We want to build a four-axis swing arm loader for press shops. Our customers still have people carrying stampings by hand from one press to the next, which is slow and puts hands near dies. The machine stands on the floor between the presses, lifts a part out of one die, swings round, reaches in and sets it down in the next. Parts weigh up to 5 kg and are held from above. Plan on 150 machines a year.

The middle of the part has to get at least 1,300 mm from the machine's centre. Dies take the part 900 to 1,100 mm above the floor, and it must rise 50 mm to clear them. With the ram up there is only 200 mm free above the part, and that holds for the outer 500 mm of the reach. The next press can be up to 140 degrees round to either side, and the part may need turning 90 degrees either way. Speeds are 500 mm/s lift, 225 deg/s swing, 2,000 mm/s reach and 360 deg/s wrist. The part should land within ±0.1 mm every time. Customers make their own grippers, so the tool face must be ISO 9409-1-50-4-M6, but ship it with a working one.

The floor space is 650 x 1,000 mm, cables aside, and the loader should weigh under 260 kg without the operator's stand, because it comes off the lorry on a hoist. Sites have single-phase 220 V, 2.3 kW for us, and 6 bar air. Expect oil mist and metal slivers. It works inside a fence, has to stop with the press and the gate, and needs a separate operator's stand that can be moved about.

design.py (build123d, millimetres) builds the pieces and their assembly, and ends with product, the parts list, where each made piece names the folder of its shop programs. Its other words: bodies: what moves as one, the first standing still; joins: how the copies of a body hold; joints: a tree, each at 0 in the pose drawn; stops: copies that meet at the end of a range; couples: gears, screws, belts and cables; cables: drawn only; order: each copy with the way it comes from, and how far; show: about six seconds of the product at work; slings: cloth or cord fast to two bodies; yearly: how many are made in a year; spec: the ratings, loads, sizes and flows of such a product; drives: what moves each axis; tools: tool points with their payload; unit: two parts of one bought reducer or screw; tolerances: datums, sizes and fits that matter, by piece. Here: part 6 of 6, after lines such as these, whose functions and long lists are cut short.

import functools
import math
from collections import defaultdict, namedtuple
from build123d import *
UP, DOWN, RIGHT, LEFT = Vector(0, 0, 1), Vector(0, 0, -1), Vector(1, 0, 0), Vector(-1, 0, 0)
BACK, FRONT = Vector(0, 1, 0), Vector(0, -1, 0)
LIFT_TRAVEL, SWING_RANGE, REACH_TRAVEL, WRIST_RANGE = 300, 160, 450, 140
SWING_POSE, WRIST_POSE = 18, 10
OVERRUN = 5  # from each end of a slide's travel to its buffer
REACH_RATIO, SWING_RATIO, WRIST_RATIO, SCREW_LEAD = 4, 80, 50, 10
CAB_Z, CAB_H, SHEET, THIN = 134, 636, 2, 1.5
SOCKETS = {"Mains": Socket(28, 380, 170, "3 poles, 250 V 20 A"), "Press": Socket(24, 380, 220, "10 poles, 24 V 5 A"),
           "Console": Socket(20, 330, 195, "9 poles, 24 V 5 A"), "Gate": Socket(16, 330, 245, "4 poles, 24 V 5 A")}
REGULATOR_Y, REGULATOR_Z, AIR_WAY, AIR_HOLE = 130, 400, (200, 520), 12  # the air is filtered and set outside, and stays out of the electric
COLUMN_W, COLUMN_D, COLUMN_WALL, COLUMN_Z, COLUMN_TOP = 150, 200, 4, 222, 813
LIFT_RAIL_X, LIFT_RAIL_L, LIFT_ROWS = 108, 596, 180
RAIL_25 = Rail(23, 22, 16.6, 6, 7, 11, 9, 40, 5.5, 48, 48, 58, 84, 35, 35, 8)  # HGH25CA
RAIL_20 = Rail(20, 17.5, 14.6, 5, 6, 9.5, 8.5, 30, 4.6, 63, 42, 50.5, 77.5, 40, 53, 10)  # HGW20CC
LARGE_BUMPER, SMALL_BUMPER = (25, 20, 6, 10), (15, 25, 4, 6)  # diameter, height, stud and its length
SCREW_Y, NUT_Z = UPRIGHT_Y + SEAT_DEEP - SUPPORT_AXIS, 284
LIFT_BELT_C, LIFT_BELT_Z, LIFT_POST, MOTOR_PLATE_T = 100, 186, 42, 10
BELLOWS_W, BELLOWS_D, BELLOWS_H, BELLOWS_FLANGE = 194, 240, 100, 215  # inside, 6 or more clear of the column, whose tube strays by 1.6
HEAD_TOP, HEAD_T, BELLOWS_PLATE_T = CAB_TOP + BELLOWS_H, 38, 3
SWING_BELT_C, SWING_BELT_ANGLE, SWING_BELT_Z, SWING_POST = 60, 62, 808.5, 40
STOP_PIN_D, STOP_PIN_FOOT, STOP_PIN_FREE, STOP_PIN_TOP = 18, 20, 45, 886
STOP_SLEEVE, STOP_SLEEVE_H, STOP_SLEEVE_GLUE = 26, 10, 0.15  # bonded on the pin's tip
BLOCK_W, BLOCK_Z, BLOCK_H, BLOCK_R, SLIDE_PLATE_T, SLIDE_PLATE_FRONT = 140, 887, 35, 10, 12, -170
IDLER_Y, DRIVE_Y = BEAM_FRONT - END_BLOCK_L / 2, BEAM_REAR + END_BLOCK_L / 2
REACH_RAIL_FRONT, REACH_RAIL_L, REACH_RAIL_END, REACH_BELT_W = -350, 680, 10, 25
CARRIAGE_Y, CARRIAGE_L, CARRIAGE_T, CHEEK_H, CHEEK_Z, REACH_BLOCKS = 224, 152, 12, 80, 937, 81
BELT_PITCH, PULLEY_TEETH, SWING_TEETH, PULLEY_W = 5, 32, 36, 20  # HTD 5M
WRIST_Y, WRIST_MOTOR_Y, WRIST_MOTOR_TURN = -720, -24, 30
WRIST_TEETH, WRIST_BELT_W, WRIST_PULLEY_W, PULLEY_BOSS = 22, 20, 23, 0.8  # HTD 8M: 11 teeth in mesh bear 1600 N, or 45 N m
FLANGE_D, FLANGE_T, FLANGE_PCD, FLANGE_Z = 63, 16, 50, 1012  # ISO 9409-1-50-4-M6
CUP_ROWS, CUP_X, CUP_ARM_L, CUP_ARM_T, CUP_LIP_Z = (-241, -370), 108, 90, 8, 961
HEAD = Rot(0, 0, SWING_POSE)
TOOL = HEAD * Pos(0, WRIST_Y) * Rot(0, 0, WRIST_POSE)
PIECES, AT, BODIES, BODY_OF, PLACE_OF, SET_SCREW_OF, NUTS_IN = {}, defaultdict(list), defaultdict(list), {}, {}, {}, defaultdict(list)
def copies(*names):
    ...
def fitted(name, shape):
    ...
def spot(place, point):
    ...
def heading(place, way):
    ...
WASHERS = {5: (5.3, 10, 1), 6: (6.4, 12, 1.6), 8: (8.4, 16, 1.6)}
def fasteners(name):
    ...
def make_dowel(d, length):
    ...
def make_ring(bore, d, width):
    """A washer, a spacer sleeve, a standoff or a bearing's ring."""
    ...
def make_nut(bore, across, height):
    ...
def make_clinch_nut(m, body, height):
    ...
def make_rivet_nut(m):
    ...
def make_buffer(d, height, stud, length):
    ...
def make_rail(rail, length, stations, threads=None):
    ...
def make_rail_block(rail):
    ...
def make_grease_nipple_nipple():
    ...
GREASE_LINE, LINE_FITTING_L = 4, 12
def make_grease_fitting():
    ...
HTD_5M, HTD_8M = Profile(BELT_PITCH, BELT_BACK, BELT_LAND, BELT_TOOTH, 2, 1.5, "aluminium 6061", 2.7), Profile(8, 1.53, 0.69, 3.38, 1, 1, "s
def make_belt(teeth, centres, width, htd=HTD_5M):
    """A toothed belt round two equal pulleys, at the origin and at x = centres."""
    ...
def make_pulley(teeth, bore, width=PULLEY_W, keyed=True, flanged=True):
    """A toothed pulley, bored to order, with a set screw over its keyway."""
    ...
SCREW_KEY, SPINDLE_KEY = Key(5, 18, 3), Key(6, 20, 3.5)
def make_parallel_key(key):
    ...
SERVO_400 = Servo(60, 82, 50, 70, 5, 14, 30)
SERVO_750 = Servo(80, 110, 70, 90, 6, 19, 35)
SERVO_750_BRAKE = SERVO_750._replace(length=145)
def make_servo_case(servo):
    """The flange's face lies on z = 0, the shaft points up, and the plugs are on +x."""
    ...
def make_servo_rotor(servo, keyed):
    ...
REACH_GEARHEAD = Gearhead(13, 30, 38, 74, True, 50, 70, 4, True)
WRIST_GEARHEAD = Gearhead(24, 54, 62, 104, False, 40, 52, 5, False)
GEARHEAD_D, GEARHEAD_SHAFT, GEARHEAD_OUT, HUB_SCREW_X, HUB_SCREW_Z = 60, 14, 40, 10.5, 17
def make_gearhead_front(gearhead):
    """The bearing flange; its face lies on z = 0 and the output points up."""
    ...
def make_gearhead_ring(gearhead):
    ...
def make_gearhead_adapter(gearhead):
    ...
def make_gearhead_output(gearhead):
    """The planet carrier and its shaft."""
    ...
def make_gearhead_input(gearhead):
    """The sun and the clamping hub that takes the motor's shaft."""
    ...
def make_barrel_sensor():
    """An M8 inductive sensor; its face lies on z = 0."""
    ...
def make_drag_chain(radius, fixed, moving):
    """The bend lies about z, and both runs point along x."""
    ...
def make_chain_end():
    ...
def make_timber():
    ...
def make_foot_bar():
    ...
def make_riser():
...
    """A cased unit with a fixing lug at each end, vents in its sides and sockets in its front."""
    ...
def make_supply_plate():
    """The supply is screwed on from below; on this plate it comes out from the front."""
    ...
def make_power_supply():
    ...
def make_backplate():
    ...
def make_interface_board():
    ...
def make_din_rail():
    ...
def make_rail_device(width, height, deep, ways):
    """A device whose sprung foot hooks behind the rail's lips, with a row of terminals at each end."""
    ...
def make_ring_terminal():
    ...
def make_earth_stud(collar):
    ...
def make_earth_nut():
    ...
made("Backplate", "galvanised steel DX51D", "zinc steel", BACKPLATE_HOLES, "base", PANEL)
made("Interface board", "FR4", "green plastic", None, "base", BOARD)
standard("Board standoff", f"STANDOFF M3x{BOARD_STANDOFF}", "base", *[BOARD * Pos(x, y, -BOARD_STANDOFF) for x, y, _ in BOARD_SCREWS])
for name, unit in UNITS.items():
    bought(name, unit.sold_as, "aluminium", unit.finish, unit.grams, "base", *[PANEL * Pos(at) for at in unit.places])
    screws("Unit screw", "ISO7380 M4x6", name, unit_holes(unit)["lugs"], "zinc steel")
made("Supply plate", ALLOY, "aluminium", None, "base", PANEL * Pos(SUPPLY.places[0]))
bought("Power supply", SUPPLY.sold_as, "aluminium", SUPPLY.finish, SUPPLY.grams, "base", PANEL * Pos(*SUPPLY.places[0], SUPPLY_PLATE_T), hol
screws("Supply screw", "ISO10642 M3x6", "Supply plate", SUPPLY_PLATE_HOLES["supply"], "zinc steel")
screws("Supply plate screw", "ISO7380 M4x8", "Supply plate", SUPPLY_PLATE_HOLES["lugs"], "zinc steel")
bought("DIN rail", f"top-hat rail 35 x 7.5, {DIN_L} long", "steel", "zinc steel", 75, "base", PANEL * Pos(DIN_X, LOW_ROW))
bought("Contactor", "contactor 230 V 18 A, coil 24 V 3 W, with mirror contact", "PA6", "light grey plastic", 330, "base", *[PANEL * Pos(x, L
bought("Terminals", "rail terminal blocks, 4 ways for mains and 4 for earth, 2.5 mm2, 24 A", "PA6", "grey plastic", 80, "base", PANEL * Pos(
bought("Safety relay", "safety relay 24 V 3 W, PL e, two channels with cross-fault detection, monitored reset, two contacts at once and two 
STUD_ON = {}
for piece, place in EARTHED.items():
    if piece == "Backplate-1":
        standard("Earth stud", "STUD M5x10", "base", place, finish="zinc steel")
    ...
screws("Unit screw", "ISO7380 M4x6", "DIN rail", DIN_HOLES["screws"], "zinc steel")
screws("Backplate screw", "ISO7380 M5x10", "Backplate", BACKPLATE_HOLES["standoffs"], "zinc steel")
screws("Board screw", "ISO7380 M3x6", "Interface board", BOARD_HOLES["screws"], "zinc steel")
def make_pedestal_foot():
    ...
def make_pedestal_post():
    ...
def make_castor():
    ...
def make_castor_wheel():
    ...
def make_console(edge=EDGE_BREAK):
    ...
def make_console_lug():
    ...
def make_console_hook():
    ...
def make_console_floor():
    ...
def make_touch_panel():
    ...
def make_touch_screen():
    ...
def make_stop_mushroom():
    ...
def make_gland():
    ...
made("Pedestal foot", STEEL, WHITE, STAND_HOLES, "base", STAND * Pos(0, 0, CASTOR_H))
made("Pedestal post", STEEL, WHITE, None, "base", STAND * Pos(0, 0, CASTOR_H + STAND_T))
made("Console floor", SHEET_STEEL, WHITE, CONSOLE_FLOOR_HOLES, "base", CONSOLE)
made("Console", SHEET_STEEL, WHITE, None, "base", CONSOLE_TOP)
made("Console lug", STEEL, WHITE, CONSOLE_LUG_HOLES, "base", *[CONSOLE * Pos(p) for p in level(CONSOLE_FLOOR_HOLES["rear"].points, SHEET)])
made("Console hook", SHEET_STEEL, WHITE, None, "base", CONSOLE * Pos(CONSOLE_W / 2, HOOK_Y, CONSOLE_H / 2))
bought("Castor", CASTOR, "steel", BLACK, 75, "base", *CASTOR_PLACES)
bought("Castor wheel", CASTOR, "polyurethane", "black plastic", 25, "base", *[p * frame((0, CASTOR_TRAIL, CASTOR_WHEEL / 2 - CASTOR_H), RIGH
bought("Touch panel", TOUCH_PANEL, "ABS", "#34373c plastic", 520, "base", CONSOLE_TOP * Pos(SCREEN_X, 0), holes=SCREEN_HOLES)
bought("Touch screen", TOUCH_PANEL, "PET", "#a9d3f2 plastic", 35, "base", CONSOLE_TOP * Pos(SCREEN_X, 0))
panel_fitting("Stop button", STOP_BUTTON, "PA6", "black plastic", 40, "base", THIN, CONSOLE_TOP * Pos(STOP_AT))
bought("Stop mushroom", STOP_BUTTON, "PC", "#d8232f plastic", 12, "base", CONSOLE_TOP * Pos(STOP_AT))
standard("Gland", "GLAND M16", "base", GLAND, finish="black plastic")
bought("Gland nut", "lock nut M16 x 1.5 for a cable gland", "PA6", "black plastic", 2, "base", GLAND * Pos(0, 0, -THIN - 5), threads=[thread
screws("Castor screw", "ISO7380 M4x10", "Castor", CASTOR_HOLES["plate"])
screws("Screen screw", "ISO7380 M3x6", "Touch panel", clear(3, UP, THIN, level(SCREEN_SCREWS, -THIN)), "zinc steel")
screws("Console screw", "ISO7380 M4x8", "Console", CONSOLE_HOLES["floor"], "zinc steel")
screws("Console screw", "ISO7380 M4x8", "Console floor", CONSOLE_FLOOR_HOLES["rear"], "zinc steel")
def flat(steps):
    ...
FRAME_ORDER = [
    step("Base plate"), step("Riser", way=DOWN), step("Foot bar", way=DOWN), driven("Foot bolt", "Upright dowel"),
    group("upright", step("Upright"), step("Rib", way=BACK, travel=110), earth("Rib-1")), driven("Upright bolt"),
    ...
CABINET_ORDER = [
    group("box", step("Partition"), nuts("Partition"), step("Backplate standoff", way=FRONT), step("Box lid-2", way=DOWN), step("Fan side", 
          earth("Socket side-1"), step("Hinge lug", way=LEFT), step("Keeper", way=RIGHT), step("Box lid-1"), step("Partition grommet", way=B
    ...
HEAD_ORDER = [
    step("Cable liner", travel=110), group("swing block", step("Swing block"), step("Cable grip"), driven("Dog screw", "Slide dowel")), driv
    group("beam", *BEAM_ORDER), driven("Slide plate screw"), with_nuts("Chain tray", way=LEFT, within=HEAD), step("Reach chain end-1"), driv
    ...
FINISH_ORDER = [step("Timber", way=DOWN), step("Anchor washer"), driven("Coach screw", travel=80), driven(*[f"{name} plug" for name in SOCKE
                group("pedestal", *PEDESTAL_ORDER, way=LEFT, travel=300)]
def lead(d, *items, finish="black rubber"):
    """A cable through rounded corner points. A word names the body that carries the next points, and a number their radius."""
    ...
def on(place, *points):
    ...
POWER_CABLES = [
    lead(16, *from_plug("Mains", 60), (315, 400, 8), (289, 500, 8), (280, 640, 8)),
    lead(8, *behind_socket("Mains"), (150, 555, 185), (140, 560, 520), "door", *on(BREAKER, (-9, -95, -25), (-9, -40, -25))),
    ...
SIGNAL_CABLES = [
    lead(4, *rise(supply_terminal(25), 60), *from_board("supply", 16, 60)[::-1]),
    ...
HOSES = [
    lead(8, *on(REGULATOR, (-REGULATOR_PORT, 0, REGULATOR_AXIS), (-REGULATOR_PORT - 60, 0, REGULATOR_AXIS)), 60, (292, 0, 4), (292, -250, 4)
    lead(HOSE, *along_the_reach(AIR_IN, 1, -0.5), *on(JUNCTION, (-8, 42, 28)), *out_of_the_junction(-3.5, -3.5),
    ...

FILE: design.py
def grease_line(outlet, fitting, *way, run=16):
    start = spot(DISTRIBUTOR, OUTLETS[outlet] + LEFT * LINE_FITTING_L)
    end = on(AT["Grease fitting"][fitting], UP * (LINE_FITTING_L + run), UP * LINE_FITTING_L)
    return lead(GREASE_LINE, "column", start, *way, *end, finish="white plastic")


GREASE_LINES = [  # to the right carriages, to the ball nut, and over the nut's housing to the left carriages
    grease_line(4, 0), grease_line(0, 1), grease_line(1, 4, (100, SCREW_Y, 297), (80, 150, 285), run=20),
    grease_line(3, 2, (78, SCREW_Y, 317), (58, 120, 346), (-58, 120, 346), (-78, SCREW_Y, 327)),
    grease_line(2, 3, (74, SCREW_Y, 307), (62, 120, 340), (-68, 120, 340), (-68, SCREW_Y, 287))]


if __name__ == "__main__":
    assembly = Compound(children=[
        *fitted("Timber", make_timber()),  # Timber
        *fitted("Foot bar", make_foot_bar()),  # Foot bar
        *fitted("Riser", make_riser()),  # Riser
        *fitted("Base plate", make_base_plate()),  # Base plate
        *fitted("Anchor washer", make_ring(10.5, 30, 2.5)),  # Anchor washer
        *fitted("Coach screw", make_coach_screw()),  # Coach screw
        *fasteners("Foot bolt"),  # Foot bolt
        *fasteners("Upright bolt"),  # Upright bolt
        *fitted("Upright dowel", make_dowel(8, 24)),  # Upright dowel
        *fitted("Upright", make_upright()),  # Upright
        *fitted("Rib", make_rib()),  # Rib
        *fitted("Tie plate", make_tie_plate()),  # Tie plate
        *fasteners("Tie screw"),  # Tie screw
        *fitted("Lift buffer", make_buffer(*LARGE_BUMPER)),  # Lift buffer
        *fitted("Lift sensor", make_barrel_sensor()),  # Lift sensor
        *fitted("Lift sensor nut", make_nut(8, 13, 4)),  # Lift sensor nut
        *fitted("Lift rail", make_rail(RAIL_25, LIFT_RAIL_L, LIFT_RAIL_HOLES)),  # Lift rail
        *fitted("Lift block", make_rail_block(RAIL_25)),  # Lift block
        *fitted("Grease nipple", make_grease_nipple_nipple()),  # Grease nipple
        *fasteners("Lift rail screw"),  # Lift rail screw
        *fitted("Ball screw", make_ball_screw()),  # Ball screw
        *fitted("Ball nut", make_ball_nut()),  # Ball nut
        *fitted("Fixed support", make_screw_support(FIXED_SUPPORT_T, FIXED_BOLTS, 24)),  # Fixed support
        *fitted("Fixed bearing rings", make_support_rings(FIXED_SUPPORT_T, 24, FIXED_COLLAR)),  # Fixed bearing rings
        *fitted("Screw lock nut", make_lock_nut()),  # Screw lock nut
        *fitted("Floating support", make_screw_support(FREE_SUPPORT_T, [0], 12)),  # Floating support
        *fitted("Floating bearing ring", make_support_rings(12, 12)),  # Floating bearing ring
        *fitted("Circlip", make_circlip()),  # Circlip
        *fasteners("Support bolt"),  # Support bolt
        *fasteners("Ball nut screw"),  # Ball nut screw
        *fitted("Lift motor plate", make_lift_motor_plate()),  # Lift motor plate
        *fitted("Lift motor post", make_ring(8.4, 16, LIFT_POST)),  # Lift motor post
        *fitted("Lift post washer", make_ring(*WASHERS[8])),  # Lift post washer
        *fasteners("Lift post screw"),  # Lift post screw
        *fitted("Lift motor", make_servo_case(SERVO_750_BRAKE)),  # Lift motor
        *fitted("Lift rotor", make_servo_rotor(SERVO_750_BRAKE, keyed=True)),  # Lift rotor
        *fasteners("Lift motor screw"),  # Lift motor screw
        *fitted("Parallel key", make_parallel_key(SCREW_KEY)),  # Parallel key
        *fitted("Screw pulley", make_pulley(PULLEY_TEETH, DRIVE_END)),  # Screw pulley
        *fasteners("Pulley set screw"),  # Pulley set screw
        *fitted("Lift motor pulley", make_pulley(PULLEY_TEETH, SERVO_750.shaft, flanged=False)),  # Lift motor pulley
        *fitted("Lift belt", make_belt(PULLEY_TEETH, LIFT_BELT_C, 15)),  # Lift belt
        *fitted("Column", make_column()),  # Column
        *fitted("Column flange", make_column_flange()),  # Column flange
        *fitted("Head dowel", make_dowel(8, 24)),  # Head dowel
        *fitted("Column cover", make_column_cover()),  # Column cover
        *fitted("Clinch nut M4", make_clinch_nut(4, 7.9, 2)),  # Clinch nut M4
        *fitted("Saddle", make_saddle()),  # Saddle
        *fitted("Block spacer", make_block_spacer()),  # Block spacer
        *fitted("Grease distributor", make_grease_distributor()),  # Grease distributor
        *fitted("Grease fitting", make_grease_fitting()),  # Grease fitting
        *fasteners("Distributor screw"),  # Distributor screw
        *fitted("Nut housing", make_nut_housing()),  # Nut housing
        *fitted("Nut shim", make_nut_shim()),  # Nut shim
        *fitted("Chain post", make_chain_post()),  # Chain post
        *fitted("Column grommet", make_grommet(WAY_HOLE, COLUMN_WALL)),  # Column grommet
        *fasteners("Cover screw"),  # Cover screw
        *fasteners("Saddle screw"),  # Saddle screw
        *fasteners("Nut housing bolt"),  # Nut housing bolt
        *fasteners("Column head screw"),  # Column head screw
        *fasteners("Chain post screw"),  # Chain post screw
        *fitted("Lift chain", make_drag_chain(*INNER_RUNS)),  # Lift chain
        *fitted("Lift chain end", make_chain_end()),  # Lift chain end
        *fasteners("Lift chain screw"),  # Lift chain screw
        *fitted("Column head", make_column_head()),  # Column head
        *fitted("Swing motor plate", make_swing_motor_plate()),  # Swing motor plate
        *fitted("Reducer housing", make_reducer_housing()),  # Reducer housing
        *fitted("Reducer output", make_reducer_output()),  # Reducer output
        *fitted("Reducer input", make_reducer_input()),  # Reducer input
        *fitted("Input pulley", make_input_pulley()),  # Input pulley
        *fitted("Swing motor post", make_ring(6.4, 14, SWING_POST)),  # Swing motor post
        *fitted("Swing motor", make_servo_case(SERVO_750)),  # Swing motor
        *fitted("Swing rotor", make_servo_rotor(SERVO_750, keyed=True)),  # Swing rotor
        *fitted("Swing motor pulley", make_pulley(SWING_TEETH, SERVO_750.shaft)),  # Swing motor pulley
        *fitted("Swing belt", make_belt(SWING_TEETH, SWING_BELT_C, 15)),  # Swing belt
        *fitted("Swing sensor", make_barrel_sensor()),  # Swing sensor
        *fitted("Swing sensor nut", make_nut(8, 13, 4)),  # Swing sensor nut
        *fasteners("Reducer screw"),  # Reducer screw
        *fasteners("Input pulley screw"),  # Input pulley screw
        *fasteners("Swing motor screw"),  # Swing motor screw
        *fitted("Swing post washer", make_ring(*WASHERS[6])),  # Swing post washer
        *fasteners("Swing post screw"),  # Swing post screw
        *fitted("Bellows", make_bellows()),  # Bellows
        *fitted("Bellows flange", make_bellows_frame(BELLOWS_FLANGE, SHEET, BELLOWS_FLANGE_HOLES)),  # Bellows flange
        *fitted("Bellows collar", make_bellows_frame(BELLOWS_W, COLLAR_T, COLLAR_HOLES)),  # Bellows collar
        *fitted("Bellows plate", make_bellows_plate()),  # Bellows plate
        *fitted("Swing buffer", make_ring(STOP_PIN_D + STOP_SLEEVE_GLUE, STOP_SLEEVE, STOP_SLEEVE_H)),  # Swing buffer
        *fitted("Swing stop pin", make_swing_stop_pin()),  # Swing stop pin
        *fasteners("Bellows screw"),  # Bellows screw
        *fasteners("Bellows plate screw"),  # Bellows plate screw
        *fasteners("Collar screw"),  # Collar screw
        *fitted("Swing block", make_swing_block()),  # Swing block
        *fitted("Cable liner", make_cable_liner()),  # Cable liner
        *fitted("Cable grip", make_cable_grip()),  # Cable grip
        *fitted("Slide dowel", make_dowel(6, 16)),  # Slide dowel
        *fasteners("Output screw"),  # Output screw
        *fasteners("Dog screw"),  # Dog screw
        *fitted("Slide plate", make_slide_plate()),  # Slide plate
        *fitted("Beam", make_beam()),  # Beam
        *fitted("Idler block", make_idler_block()),  # Idler block
        *fitted("Drive block", make_drive_block()),  # Drive block
        *fitted("End plate", make_end_plate()),  # End plate
        *fitted("Side cover", make_side_cover()),  # Side cover
        *fitted("Idler shaft", make_idler_shaft()),  # Idler shaft
        *fitted("Rail stop", make_rail_stop()),  # Rail stop
        *fitted("Chain tray", make_chain_tray()),  # Chain tray
        *fitted("Reach rail", make_rail(RAIL_20, REACH_RAIL_L, [y - REACH_RAIL_MID for y in REACH_RAIL_HOLES], RAIL_THREAD)),  # Reach rail
        *fitted("Reach block", make_rail_block(RAIL_20)),  # Reach block
        *fitted("Reach buffer", make_buffer(*SMALL_BUMPER)),  # Reach buffer
        *fitted("Reach sensor", make_flat_sensor()),  # Reach sensor
        *fitted("Idler outer ring", make_ring(27.4, IDLER_BEARING, 12)),  # Idler outer ring
        *fitted("Idler inner ring", make_ring(IDLER_JOURNAL, 27, 12)),  # Idler inner ring
        *fasteners("Rail stop screw"),  # Rail stop screw
        *fasteners("Slide plate screw"),  # Slide plate screw
        *fasteners("Beam screw"),  # Beam screw
        *fasteners("Reach rail screw"),  # Reach rail screw
        *fasteners("End screw"),  # End screw
        *fasteners("Reach gearhead screw"),  # Reach gearhead screw
        *fasteners("Side cover screw"),  # Side cover screw
        *fasteners("Reach sensor screw"),  # Reach sensor screw
        *fasteners("Tray screw"),  # Tray screw
        *fitted("Reach gearhead front", make_gearhead_front(REACH_GEARHEAD)),  # Reach gearhead front
        *fitted("Reach gearhead ring", make_gearhead_ring(REACH_GEARHEAD)),  # Reach gearhead ring
        *fitted("Reach gearhead adapter", make_gearhead_adapter(REACH_GEARHEAD)),  # Reach gearhead adapter
        *fitted("Reach gearhead output", make_gearhead_output(REACH_GEARHEAD)),  # Reach gearhead output
        *fitted("Reach gearhead input", make_gearhead_input(REACH_GEARHEAD)),  # Reach gearhead input
        *fasteners("Reach hub screw"),  # Reach hub screw
        *fitted("Reach motor", make_servo_case(SERVO_400)),  # Reach motor
        *fitted("Reach rotor", make_servo_rotor(SERVO_400, keyed=False)),  # Reach rotor
        *fasteners("Reach motor screw"),  # Reach motor screw
        *fitted("Reach pulley", make_pulley(PULLEY_TEETH, GEARHEAD_SHAFT, REACH_BELT_W + 5)),  # Reach pulley
        *fitted("Idler pulley", make_pulley(PULLEY_TEETH, IDLER_D, REACH_BELT_W + 5, keyed=False)),  # Idler pulley
        *fitted("Reach belt", make_belt(PULLEY_TEETH, DRIVE_Y - IDLER_Y, REACH_BELT_W)),  # Reach belt
        *fitted("Cheek", make_cheek()),  # Cheek
        *fitted("Carriage top", make_carriage_top()),  # Carriage top
        *fitted("Belt clamp", make_belt_clamp()),  # Belt clamp
        *fitted("Belt jaw", make_belt_jaw()),  # Belt jaw
        *fitted("Striker", make_striker()),  # Striker
        *fasteners("Striker screw"),  # Striker screw
        *fasteners("Belt set screw"),  # Belt set screw
        *fitted("Cheek dowel", make_dowel(6, 20)),  # Cheek dowel
        *fitted("Arm dowel", make_dowel(8, 16)),  # Arm dowel
        *fasteners("Cheek screw"),  # Cheek screw
        *fasteners("Jaw screw"),  # Jaw screw
        *fasteners("Carriage screw"),  # Carriage screw
        *fitted("Arm", make_arm()),  # Arm
        *fitted("Rivet nut M5", make_rivet_nut(5)),  # Rivet nut M5
        *fitted("Rivet nut M4", make_rivet_nut(4)),  # Rivet nut M4
        *fitted("Rivet nut M3", make_rivet_nut(3)),  # Rivet nut M3
        *fitted("Arm cap", make_arm_cap()),  # Arm cap
        *fitted("Clinch nut M3", make_clinch_nut(3, 6.3, 1.5)),  # Clinch nut M3
        *fitted("Wrist mount", make_wrist_mount()),  # Wrist mount
        *fitted("Web dowel", make_dowel(4, 16)),  # Web dowel
        *fitted("Bearing plate", make_bearing_plate()),  # Bearing plate
        *fasteners("Bearing plate screw"),  # Bearing plate screw
        *fitted("Pulley journal", make_pulley_journal()),  # Pulley journal
        *fasteners("Journal screw"),  # Journal screw
        *fitted("Tension block", make_tension_block()),  # Tension block
        *fitted("Wrist housing", make_wrist_housing()),  # Wrist housing
        *fitted("Wrist spindle", make_wrist_spindle()),  # Wrist spindle
        *fitted("Spindle key", make_parallel_key(SPINDLE_KEY)),  # Spindle key
        *fitted("Lower outer ring", make_ring(29.2, LOWER_BORE, BEARING_W)),  # Lower outer ring
        *fitted("Lower inner ring", make_ring(SPINDLE_JOURNAL, 28.8, BEARING_W)),  # Lower inner ring
        *fitted("Upper outer ring", make_ring(19.6, UPPER_BORE, BEARING_W)),  # Upper outer ring
        *fitted("Upper inner ring", make_ring(JOURNAL_D, 19.2, BEARING_W)),  # Upper inner ring
        *fitted("Outboard outer ring", make_ring(19.6, UPPER_BORE, BEARING_W)),  # Outboard outer ring
        *fitted("Outboard inner ring", make_ring(JOURNAL_D, 19.2, BEARING_W)),  # Outboard inner ring
        *fitted("Spindle washer", make_ring(6.4, 18, 1.6)),  # Spindle washer
        *fasteners("Spindle screw"),  # Spindle screw
        *fasteners("Arm screw"),  # Arm screw
        *fasteners("Housing screw"),  # Housing screw
        *fasteners("Cap screw"),  # Cap screw
        *fitted("Mount washer", make_ring(*WASHERS[5])),  # Mount washer
        *fasteners("Mount screw"),  # Mount screw
        *fasteners("Tension block screw"),  # Tension block screw
        *fasteners("Jack screw"),  # Jack screw
        *fasteners("Wrist gearhead screw"),  # Wrist gearhead screw
        *fitted("Wrist gearhead front", make_gearhead_front(WRIST_GEARHEAD)),  # Wrist gearhead front
        *fitted("Wrist gearhead ring", make_gearhead_ring(WRIST_GEARHEAD)),  # Wrist gearhead ring
        *fitted("Wrist gearhead adapter", make_gearhead_adapter(WRIST_GEARHEAD)),  # Wrist gearhead adapter
        *fitted("Wrist gearhead output", make_gearhead_output(WRIST_GEARHEAD)),  # Wrist gearhead output
        *fitted("Wrist gearhead input", make_gearhead_input(WRIST_GEARHEAD)),  # Wrist gearhead input
        *fasteners("Wrist hub screw"),  # Wrist hub screw
        *fitted("Wrist motor", make_servo_case(SERVO_400)),  # Wrist motor
        *fitted("Wrist rotor", make_servo_rotor(SERVO_400, keyed=False)),  # Wrist rotor
        *fasteners("Wrist motor screw"),  # Wrist motor screw
        *fitted("Wrist drive pulley", make_wrist_drive_pulley()),  # Wrist drive pulley
        *fitted("Locking bush", make_locking_bush()),  # Locking bush
        *fitted("Spindle pulley", make_spindle_pulley()),  # Spindle pulley
        *fitted("Wrist belt", make_belt(WRIST_TEETH, WRIST_MOTOR_Y - WRIST_Y, WRIST_BELT_W, HTD_8M)),  # Wrist belt
        *fitted("Junction box", make_junction_box()),  # Junction box
        *fitted("Junction hood", make_junction_hood()),  # Junction hood
        *fitted("Chain bracket", make_chain_bracket()),  # Chain bracket
        *fitted("Switch bracket", make_switch_bracket()),  # Switch bracket
        *fitted("Junction grommet", make_grommet(GROMMET_HOLE, THIN)),  # Junction grommet
        *fitted("Terminal strip", make_terminal_strip()),  # Terminal strip
        *fitted("Vacuum switch", make_vacuum_switch()),  # Vacuum switch
        *fitted("Switch display", make_switch_display()),  # Switch display
        *fitted("Ejector", make_ejector()),  # Ejector
        *fitted("Ejector inlet", make_ejector_inlet()),  # Ejector inlet
        *fitted("Ejector valve", make_ejector_valve()),  # Ejector valve
        *fitted("Ejector silencer", make_ejector_silencer()),  # Ejector silencer
        *fitted("Hose clip", make_hose_holder(9, 10, CLIP_SCREW)),  # Hose clip
        *fitted("Vacuum filter", make_hose_holder(16, 45, FILTER_SCREW)),  # Vacuum filter
        *fitted("Hose tee", make_tee()),  # Hose tee
        *fasteners("Junction screw"),  # Junction screw
        *fasteners("Strip screw"),  # Strip screw
        *fasteners("Hood screw"),  # Hood screw
        *fasteners("Chain bracket screw"),  # Chain bracket screw
        *fasteners("Switch screw"),  # Switch screw
        *fasteners("Ejector screw"),  # Ejector screw
        *fasteners("Fitting screw"),  # Fitting screw
        *fitted("Reach chain", make_drag_chain(*OUTER_RUNS)),  # Reach chain
        *fitted("Reach chain end", make_chain_end()),  # Reach chain end
        *fasteners("Reach chain screw"),  # Reach chain screw
        *fitted("Tool plate", make_tool_plate()),  # Tool plate
        *fitted("Cross plate", make_cross_plate()),  # Cross plate
        *fitted("Cup bar", make_cup_bar()),  # Cup bar
        *fitted("Cup arm", make_cup_arm()),  # Cup arm
        *fitted("Cup holder", make_cup_holder()),  # Cup holder
        *fitted("Cup", make_cup()),  # Cup
        *fitted("Manifold", make_manifold()),  # Manifold
        *fitted("Cable tie", make_cable_tie()),  # Cable tie
        *fitted("Cup nut", make_nut(8, 13, 6.8)),  # Cup nut
        *fitted("Tool dowel", make_dowel(6, 12)),  # Tool dowel
        *fasteners("Flange screw"),  # Flange screw
        *fasteners("Cross plate screw"),  # Cross plate screw
        *fasteners("Bar screw"),  # Bar screw
        *fasteners("Cup arm screw"),  # Cup arm screw
        *fasteners("Manifold screw"),  # Manifold screw
        *fitted("Shell", make_shell()),  # Shell
        *fitted("Shell top", make_shell_top()),  # Shell top
        *fitted("Infill", make_infill()),  # Infill
        *fitted("Partition", make_partition()),  # Partition
        *fitted("Fan side", make_fan_side()),  # Fan side
        *fitted("Socket side", make_socket_side()),  # Socket side
        *fitted("Box lid", make_box_lid()),  # Box lid
        *fitted("Hinge lug", make_hinge_lug()),  # Hinge lug
        *fitted("Keeper", make_keeper()),  # Keeper
        *fitted("Pivot screw", make_pivot_screw()),  # Pivot screw
        *fitted("Hinge washer", make_ring(6.4, 12, WASHER_T)),  # Hinge washer
        *fitted("Backplate standoff", make_ring(5, 7.1, PANEL_STANDOFF)),  # Backplate standoff
        *fitted("Partition grommet", make_grommet(WAY_HOLE, SHEET)),  # Partition grommet
        *fitted("Grille", make_grille()),  # Grille
        *fitted("Fan", make_fan()),  # Fan
        *fitted("Fan nut", make_nut(4, 7, 5)),  # Fan nut
        *fitted("Mains socket", make_socket(SOCKETS["Mains"].d)),  # Mains socket
        *fitted("Mains socket nut", make_panel_nut(SOCKETS["Mains"].d)),  # Mains socket nut
        *fitted("Mains plug", make_cable_plug(SOCKETS["Mains"].d)),  # Mains plug
        *fitted("Press socket", make_socket(SOCKETS["Press"].d)),  # Press socket
        *fitted("Press socket nut", make_panel_nut(SOCKETS["Press"].d)),  # Press socket nut
        *fitted("Press plug", make_cable_plug(SOCKETS["Press"].d)),  # Press plug
        *fitted("Console socket", make_socket(SOCKETS["Console"].d)),  # Console socket
        *fitted("Console socket nut", make_panel_nut(SOCKETS["Console"].d)),  # Console socket nut
        *fitted("Console plug", make_cable_plug(SOCKETS["Console"].d)),  # Console plug
        *fitted("Gate socket", make_socket(SOCKETS["Gate"].d)),  # Gate socket
        *fitted("Gate socket nut", make_panel_nut(SOCKETS["Gate"].d)),  # Gate socket nut
        *fitted("Gate plug", make_cable_plug(SOCKETS["Gate"].d)),  # Gate plug
        *fitted("Air regulator", make_air_regulator()),  # Air regulator
        *fitted("Air grommet", make_grommet(AIR_HOLE, SHEET)),  # Air grommet
        *fitted("Grease plug", make_grease_plug()),  # Grease plug
        *fasteners("Regulator screw"),  # Regulator screw
        *fasteners("Seam screw"),  # Seam screw
        *fasteners("Skirt screw"),  # Skirt screw
        *fasteners("Top screw"),  # Top screw
        *fasteners("Box bolt"),  # Box bolt
        *fasteners("Fan screw"),  # Fan screw
        *fasteners("Grille screw"),  # Grille screw
        *fitted("Door", make_door()),  # Door
        *fitted("Breaker bracket", make_breaker_bracket()),  # Breaker bracket
        *fitted("Breaker", make_breaker()),  # Breaker
        *fitted("Breaker toggle", make_breaker_toggle()),  # Breaker toggle
        *fitted("Cable mount", make_cable_mount()),  # Cable mount
        *fitted("Lamp label", make_lamp_label()),  # Lamp label
        *fitted("Lamp", make_panel_fitting(LAMP_HEAD, 36)),  # Lamp
        *fitted("Lamp nut", make_panel_nut()),  # Lamp nut

        *fitted("Blanking plug", make_panel_fitting(BLANK_HEAD, 12)),  # Blanking plug
        *fitted("Blanking plug nut", make_panel_nut()),  # Blanking plug nut
        *fitted("Latch", make_latch()),  # Latch
        *fitted("Latch spindle", make_latch_spindle()),  # Latch spindle
        *fitted("Latch tongue", make_latch_tongue()),  # Latch tongue
        *fitted("Latch strap", make_latch_strap()),  # Latch strap
        *fasteners("Tongue screw"),  # Tongue screw
        *fasteners("Breaker screw"),  # Breaker screw
        *fasteners("Strap screw"),  # Strap screw
        *fitted("Backplate", make_backplate()),  # Backplate
        *fitted("Interface board", make_interface_board()),  # Interface board
        *fitted("Board standoff", make_ring(3, 4.2, BOARD_STANDOFF)),  # Board standoff
        *fitted("Large drive", make_unit(UNITS["Large drive"])),  # Large drive
        *fasteners("Unit screw"),  # Unit screw
        *fitted("Small drive", make_unit(UNITS["Small drive"])),  # Small drive
        *fitted("Braking resistor", make_unit(UNITS["Braking resistor"])),  # Braking resistor
        *fitted("Controller", make_unit(UNITS["Controller"])),  # Controller
        *fitted("Mains filter", make_unit(UNITS["Mains filter"])),  # Mains filter
        *fitted("Supply plate", make_supply_plate()),  # Supply plate
        *fitted("Power supply", make_power_supply()),  # Power supply
        *fasteners("Supply screw"),  # Supply screw
        *fasteners("Supply plate screw"),  # Supply plate screw
        *fitted("DIN rail", make_din_rail()),  # DIN rail
        *fitted("Contactor", make_rail_device(45, 76, 90, 4)),  # Contactor
        *fitted("Terminals", make_rail_device(42, 48, 45, 8)),  # Terminals
        *fitted("Safety relay", make_rail_device(22.5, 100, 115, 4)),  # Safety relay
        *fitted("Earth stud", make_earth_stud(collar=False)),  # Earth stud
        *fitted("Earth lug", make_ring_terminal()),  # Earth lug
        *fitted("Earth nut", make_earth_nut()),  # Earth nut
        *fitted("Weld stud", make_earth_stud(collar=True)),  # Weld stud
        *fitted("Alloy weld stud", make_earth_stud(collar=True)),  # Alloy weld stud
        *fasteners("Backplate screw"),  # Backplate screw
        *fasteners("Board screw"),  # Board screw
        *fitted("Pedestal foot", make_pedestal_foot()),  # Pedestal foot
        *fitted("Pedestal post", make_pedestal_post()),  # Pedestal post
        *fitted("Console floor", make_console_floor()),  # Console floor
        *fitted("Console", make_console()),  # Console
        *fitted("Console lug", make_console_lug()),  # Console lug
        *fitted("Console hook", make_console_hook()),  # Console hook
        *fitted("Castor", make_castor()),  # Castor
        *fitted("Castor wheel", make_castor_wheel()),  # Castor wheel
        *fitted("Touch panel", make_touch_panel()),  # Touch panel
        *fitted("Touch screen", make_touch_screen()),  # Touch screen
        *fitted("Stop button", make_panel_fitting(STOP_HEAD, 28)),  # Stop button
        *fitted("Stop button nut", make_panel_nut()),  # Stop button nut
        *fitted("Stop mushroom", make_stop_mushroom()),  # Stop mushroom
        *fitted("Gland", make_gland()),  # Gland
        *fitted("Gland nut", make_nut(16, 22, 5)),  # Gland nut
        *fasteners("Castor screw"),  # Castor screw
        *fasteners("Screen screw"),  # Screen screw
        *fasteners("Console screw"),  # Console screw
    ])


def joint(name, kind, on, moves, at, axis, **more):
    return {"name": name, "type": kind, "on": on, "moves": moves, "at": list(at), "axis": list(axis), **more}


def spinner(body, on, piece):
    """A shaft that turns about its piece's own z."""
    return joint(body, "hinge", on, body, AT[piece][0].position, heading(AT[piece][0], UP))


def joins(kind, first, *others):
    return [[f"{first}-1", other, kind] for other in copies(*others)]


product = {
    "name": "Four-axis swing arm loader", "yearly": 150, "pieces": PIECES,
    # The loader stands on its shipping timbers. At work they are off, the foot bars are anchored to the floor, and a fence keeps people out.
    "bodies": dict(BODIES),
    "joins": [
        *joins("weld", "Upright", "Rib"), *joins("weld", "Column", "Saddle", "Column flange"), *joins("weld", "Shell", "Shell top"),
        *joins("weld", "Partition", "Fan side", "Socket side", "Box lid"), *joins("weld", "Socket side", "Box lid", "Hinge lug"), *joins("weld", "Fan side", "Box lid", "Keeper"),
        *joins("weld", "Pedestal post", "Pedestal foot", "Console floor"), *joins("weld", "Console", "Console lug", "Console hook"),
        *[[piece, stud, "weld"] for piece, stud in STUD_ON.items() if piece != "Backplate-1"],
        *[[piece, nut, "press" if nut.startswith("Clinch") else "crimp"] for piece, its_nuts in NUTS_IN.items() for nut in its_nuts],
        *joins("press", "Column flange", "Head dowel", "Swing stop pin"), *joins("glue", "Swing stop pin", "Swing buffer"), *joins("snap", "Ball screw", "Circlip"), *joins("snap", "Shell", "Grease plug"),
        *joins("press", "Carriage top", "Cheek dowel", "Arm dowel"), *joins("press", "Arm", "Arm dowel"),
        *[[f"Cheek-{1 + k // len(CHEEK_DOWELS)}", dowel, "press"] for k, dowel in enumerate(copies("Cheek dowel"))],
        *joins("clamp", "Locking bush", "Wrist gearhead output", "Wrist drive pulley"), *joins("press", "Pulley journal", "Outboard inner ring"),
        *joins("glue", "Bearing plate", "Outboard outer ring"), *joins("press", "Wrist mount", "Web dowel"),
        *joins("press", "Base plate", "Upright dowel"), *joins("press", "Swing block", "Slide dowel"),
        *joins("press", "Wrist spindle", "Tool dowel", "Spindle key", "Spindle pulley", "Lower inner ring", "Upper inner ring"),
        *joins("press", "Idler block", "Idler outer ring"), *joins("press", "Idler shaft", "Idler inner ring"), *joins("press", "Wrist housing", "Lower outer ring", "Upper outer ring"),
        *joins("press", "Ball screw", "Floating bearing ring", "Parallel key"), *joins("press", "Partition", "Backplate standoff"), *joins("press", "Backplate", "Board standoff", "Earth stud"),
        *joins("clamp", "Reach gearhead input", "Reach rotor"), *joins("clamp", "Wrist gearhead input", "Wrist rotor"), *joins("snap", "DIN rail", "Contactor", "Terminals", "Safety relay"),
        *[[f"Cup bar-{1 + k // len(STRAP_ROWS)}", tie, "tie"] for k, tie in enumerate(copies("Cable tie"))],
        *joins("glue", "Door", "Cable mount"), *joins("glue", "Swing block", "Cable grip"), *joins("glue", "Bellows", "Bellows flange", "Bellows collar"), *joins("snap", "Lift chain", "Lift chain end"), *joins("snap", "Reach chain", "Reach chain end")],
    # These dowels are tight in both pieces, so their holes are drilled and reamed through both at assembly.
    "tolerances": {"together": [["Carriage top", "Cheek"], ["Carriage top", "Arm"]]},
    "joints": [
        # The controller uses 300 of the lift and 450 of the reach; the overrun lies between its limits and the buffers.
        joint("lift", "slide", "base", "column", (0, 0, HEAD_TOP), UP, range=[-OVERRUN, LIFT_TRAVEL + OVERRUN]),
        joint("swing", "hinge", "column", "head", (0, 0, BLOCK_Z), UP, range=[-SWING_RANGE - SWING_POSE, SWING_RANGE - SWING_POSE]),
        joint("reach", "slide", "head", "arm", spot(BEAM, (0, CARRIAGE_Y, 0)), heading(HEAD, FRONT), range=[-OVERRUN, REACH_TRAVEL + OVERRUN]),
        # The wrist itself turns without end. With this tool its limits are set to 140 degrees either way, clear of the beam and within the hose's loop
        joint("wrist", "hinge", "arm", "tool", spot(TOOL, (0, 0, FLANGE_Z)), UP, range=[-WRIST_RANGE - WRIST_POSE, WRIST_RANGE - WRIST_POSE]),
        spinner("lift screw", "base", "Ball screw"), spinner("lift rotor", "base", "Lift rotor"),
        spinner("swing input", "column", "Reducer input"), spinner("swing rotor", "column", "Swing rotor"),
        spinner("reach drive", "head", "Reach pulley"), spinner("reach rotor", "head", "Reach rotor"), spinner("reach idler", "head", "Idler pulley"),
        spinner("wrist drive", "arm", "Wrist drive pulley"), spinner("wrist rotor", "arm", "Wrist rotor"),
        joint("door", "hinge", "base", "door", HINGE.position, DOWN, range=[0, 100], holds_by="hand", after={"latch": 90}),
        joint("latch", "hinge", "door", "latch", spot(LATCH, (0, LATCH_AXIS, 0)), BACK, range=[0, 90], holds_by=["Latch-1", "Latch spindle-1"])],
    "stops": [
        # The drives brake the axes, in an emergency stop too. The stops take a drive's peak force, and the rated load at full speed: lift 9 J, reach 35 J, swing 138 J.
        # The swing's stop lies 5 degrees beyond its range, and gives 12 more.
        {"joint": "lift", "at": -OVERRUN, "between": ["Block spacer-1", "Lift buffer-1"]}, {"joint": "lift", "at": LIFT_TRAVEL + OVERRUN, "between": ["Block spacer-1", "Lift buffer-3"]},
        {"joint": "reach", "at": -OVERRUN, "between": ["Belt clamp-2", "Reach buffer-3"]}, {"joint": "reach", "at": REACH_TRAVEL + OVERRUN, "between": ["Striker-1", "Reach buffer-1"]},
        {"joint": "door", "at": 0, "between": ["Door-1", "Keeper-1"]}],
    "couples": [
        {"follows": "lift screw", "drive": "lift", "ratio": -360 / SCREW_LEAD, "between": ["Ball screw-1", "Ball nut-1"], "unit": True},
        {"follows": "lift rotor", "drive": "lift screw", "between": ["Lift motor pulley-1", "Screw pulley-1"], "belt": "Lift belt-1"},
        {"follows": "swing input", "drive": "swing", "ratio": -SWING_RATIO, "between": ["Reducer input-1", "Reducer output-1"], "unit": True},
        {"follows": "swing rotor", "drive": "swing input", "between": ["Swing motor pulley-1", "Input pulley-1"], "belt": "Swing belt-1"},
        {"follows": "reach drive", "drive": "reach", "ratio": 360 / (PULLEY_TEETH * BELT_PITCH), "between": ["Reach pulley-1", "Belt jaw-1"], "belt": "Reach belt-1"},
        {"follows": "reach idler", "drive": "reach drive", "between": ["Idler pulley-1", "Reach pulley-1"], "belt": "Reach belt-1"},
        {"follows": "reach rotor", "drive": "reach drive", "ratio": REACH_RATIO, "between": ["Reach gearhead input-1", "Reach gearhead output-1"], "unit": True},
        {"follows": "wrist drive", "drive": "wrist", "between": ["Wrist drive pulley-1", "Spindle pulley-1"], "belt": "Wrist belt-1"},
        {"follows": "wrist rotor", "drive": "wrist drive", "ratio": WRIST_RATIO, "between": ["Wrist gearhead input-1", "Wrist gearhead output-1"], "unit": True}],
    "slings": [["Bellows-1", "base", "column"], ["Lift chain-1", "base", "column"], ["Reach chain-1", "head", "arm"]],
    "drives": [
        # Lift: motor and screw; swing: the reducer's rating; reach: the drive's torque limit, set to what the belt carries; wrist: the gearhead's rating and the drive's limit.
        # At full reach and full swing speed, 5 kg at the cups and the tool ask 32 N m of the wrist.
        {"joint": "lift", "by": ["Lift motor-1", "Lift rotor-1"], "rated": 1300, "peak": 3800, "speed": 500, "brake": True},
        {"joint": "swing", "by": ["Swing motor-1", "Swing rotor-1"], "rated": 118, "peak": 304, "speed": 225},
        {"joint": "reach", "by": ["Reach motor-1", "Reach rotor-1"], "rated": 190, "peak": 450, "speed": 2000},
        {"joint": "wrist", "by": ["Wrist motor-1", "Wrist rotor-1"], "rated": 32, "peak": 40, "speed": 360}],
    # The four 80 mm cups hold an estimated 992 N at -85 kPa. With friction 0.5 and safety 2, 5 kg at full reach ask up to 594 N of them, as the swing speeds up or brakes
    "tools": [{"on": "Cross plate-1", "at": list(spot(TOOL, (0, sum(CUP_ROWS) / 2, CUP_LIP_Z))), "payload_kg": 5}],
    # Mains 220 V, 16 A: mains socket, breaker, filter, two contactors in series, terminals, four drives (2.5 mm2).
    # Earth, 2.5 mm2: from the terminals to a stud each on backplate, door, box, frame, shell, column and beam; from the beam on to junction box, arm and hood, two wires to a lug.
    # Each motor has its cable's earth core.
    # 24 V, 4.5 A: power supply, fed from the filter, to the interface board and its 3.15 A fuse, which feeds controller, safety relay, touch panel, lamp, fan, coils, valves and sensors.
    # Lift and swing: 750 W drives, 17 A peak; reach and wrist: 400 W drives, 10 A peak. Each motor has a power and an encoder cable to its drive.
    # DC link, 311 to 390 V: it joins the four drives, so the one resistor takes the braking of all (swing 140 J, reach 33 J; 3 kW at most).
    # The controller commands the drives by a bus and reads four sensors. The board's relays switch lift brake, suction, blow-off, reset and press permit.
    # Touch panel: 24 V and RS-485 by the console socket; the pair goes on from the board to the controller in a cable of its own.
    # Press: its ram-at-top cam is a controller input, without which the tool stays out of the die. The permit passes the safety relay and a force-guided relay, which is read back.
    # Stop: two channels run from the safety relay through the stop button, the fence's gate switch and the press's stop contacts, each by its own socket.
    # When one opens, the permit drops and the controller brakes all axes within 0.4 s. After 0.5 s the relay drops both contactors, the lift brake and, by a cable of its own, the drives' 24 V safe torque off.
    # A drive that trips or loses its supply shorts its motor. The relay stays off until it is reset from the touch panel, through the contactors' mirror contacts.
    # Air, 6 bar: regulator, ejector; its vacuum goes to the switch and through the filter and the manifold to four cups. Without 24 V it sucks on, and without air its check valve holds the blank.
    # Grease: from one nipple, behind the plug in the shell's side, through the distributor to the lift's four carriages and its ball nut.
    "cables": POWER_CABLES + SIGNAL_CABLES + HOSES + GREASE_LINES,
    "order": flat(FRAME_ORDER + CABINET_ORDER + HEAD_ORDER + FINISH_ORDER),
    "show": [
        {"move": {"lift": 130, "reach": 280, "swing": -58, "wrist": 30}, "seconds": 1}, {"move": {"lift": 40}, "seconds": 0.5},
        {"move": {"lift": 280}, "seconds": 0.7}, {"move": {"reach": 60, "swing": 52, "wrist": -80}, "seconds": 1.2},
        {"move": {"reach": 280}, "seconds": 0.5}, {"move": {"lift": 130}, "seconds": 0.6}, {"move": {"lift": 220}, "seconds": 0.4},
        {"move": {"reach": 0, "swing": 0, "wrist": 0}, "seconds": 0.8}, {"move": {"lift": 0}, "seconds": 0.6}],
    "spec": {"grams": 230000, "volts": 220, "watts": 2300,
             # One of the four cups, to the root of its barb, at 0.85 bar below the room; the hoses lead on to the ejector
             "flows": [{"of": "air", "bar": 0.85, "in": list(spot(HOLDERS[0], (0, 0, 2 - HOLDER_H - CUP_H))), "out": list(spot(HOLDERS[0], (1 - BARB_ROOT, 0, BARB_Z))), "bore": 2.5}]}}
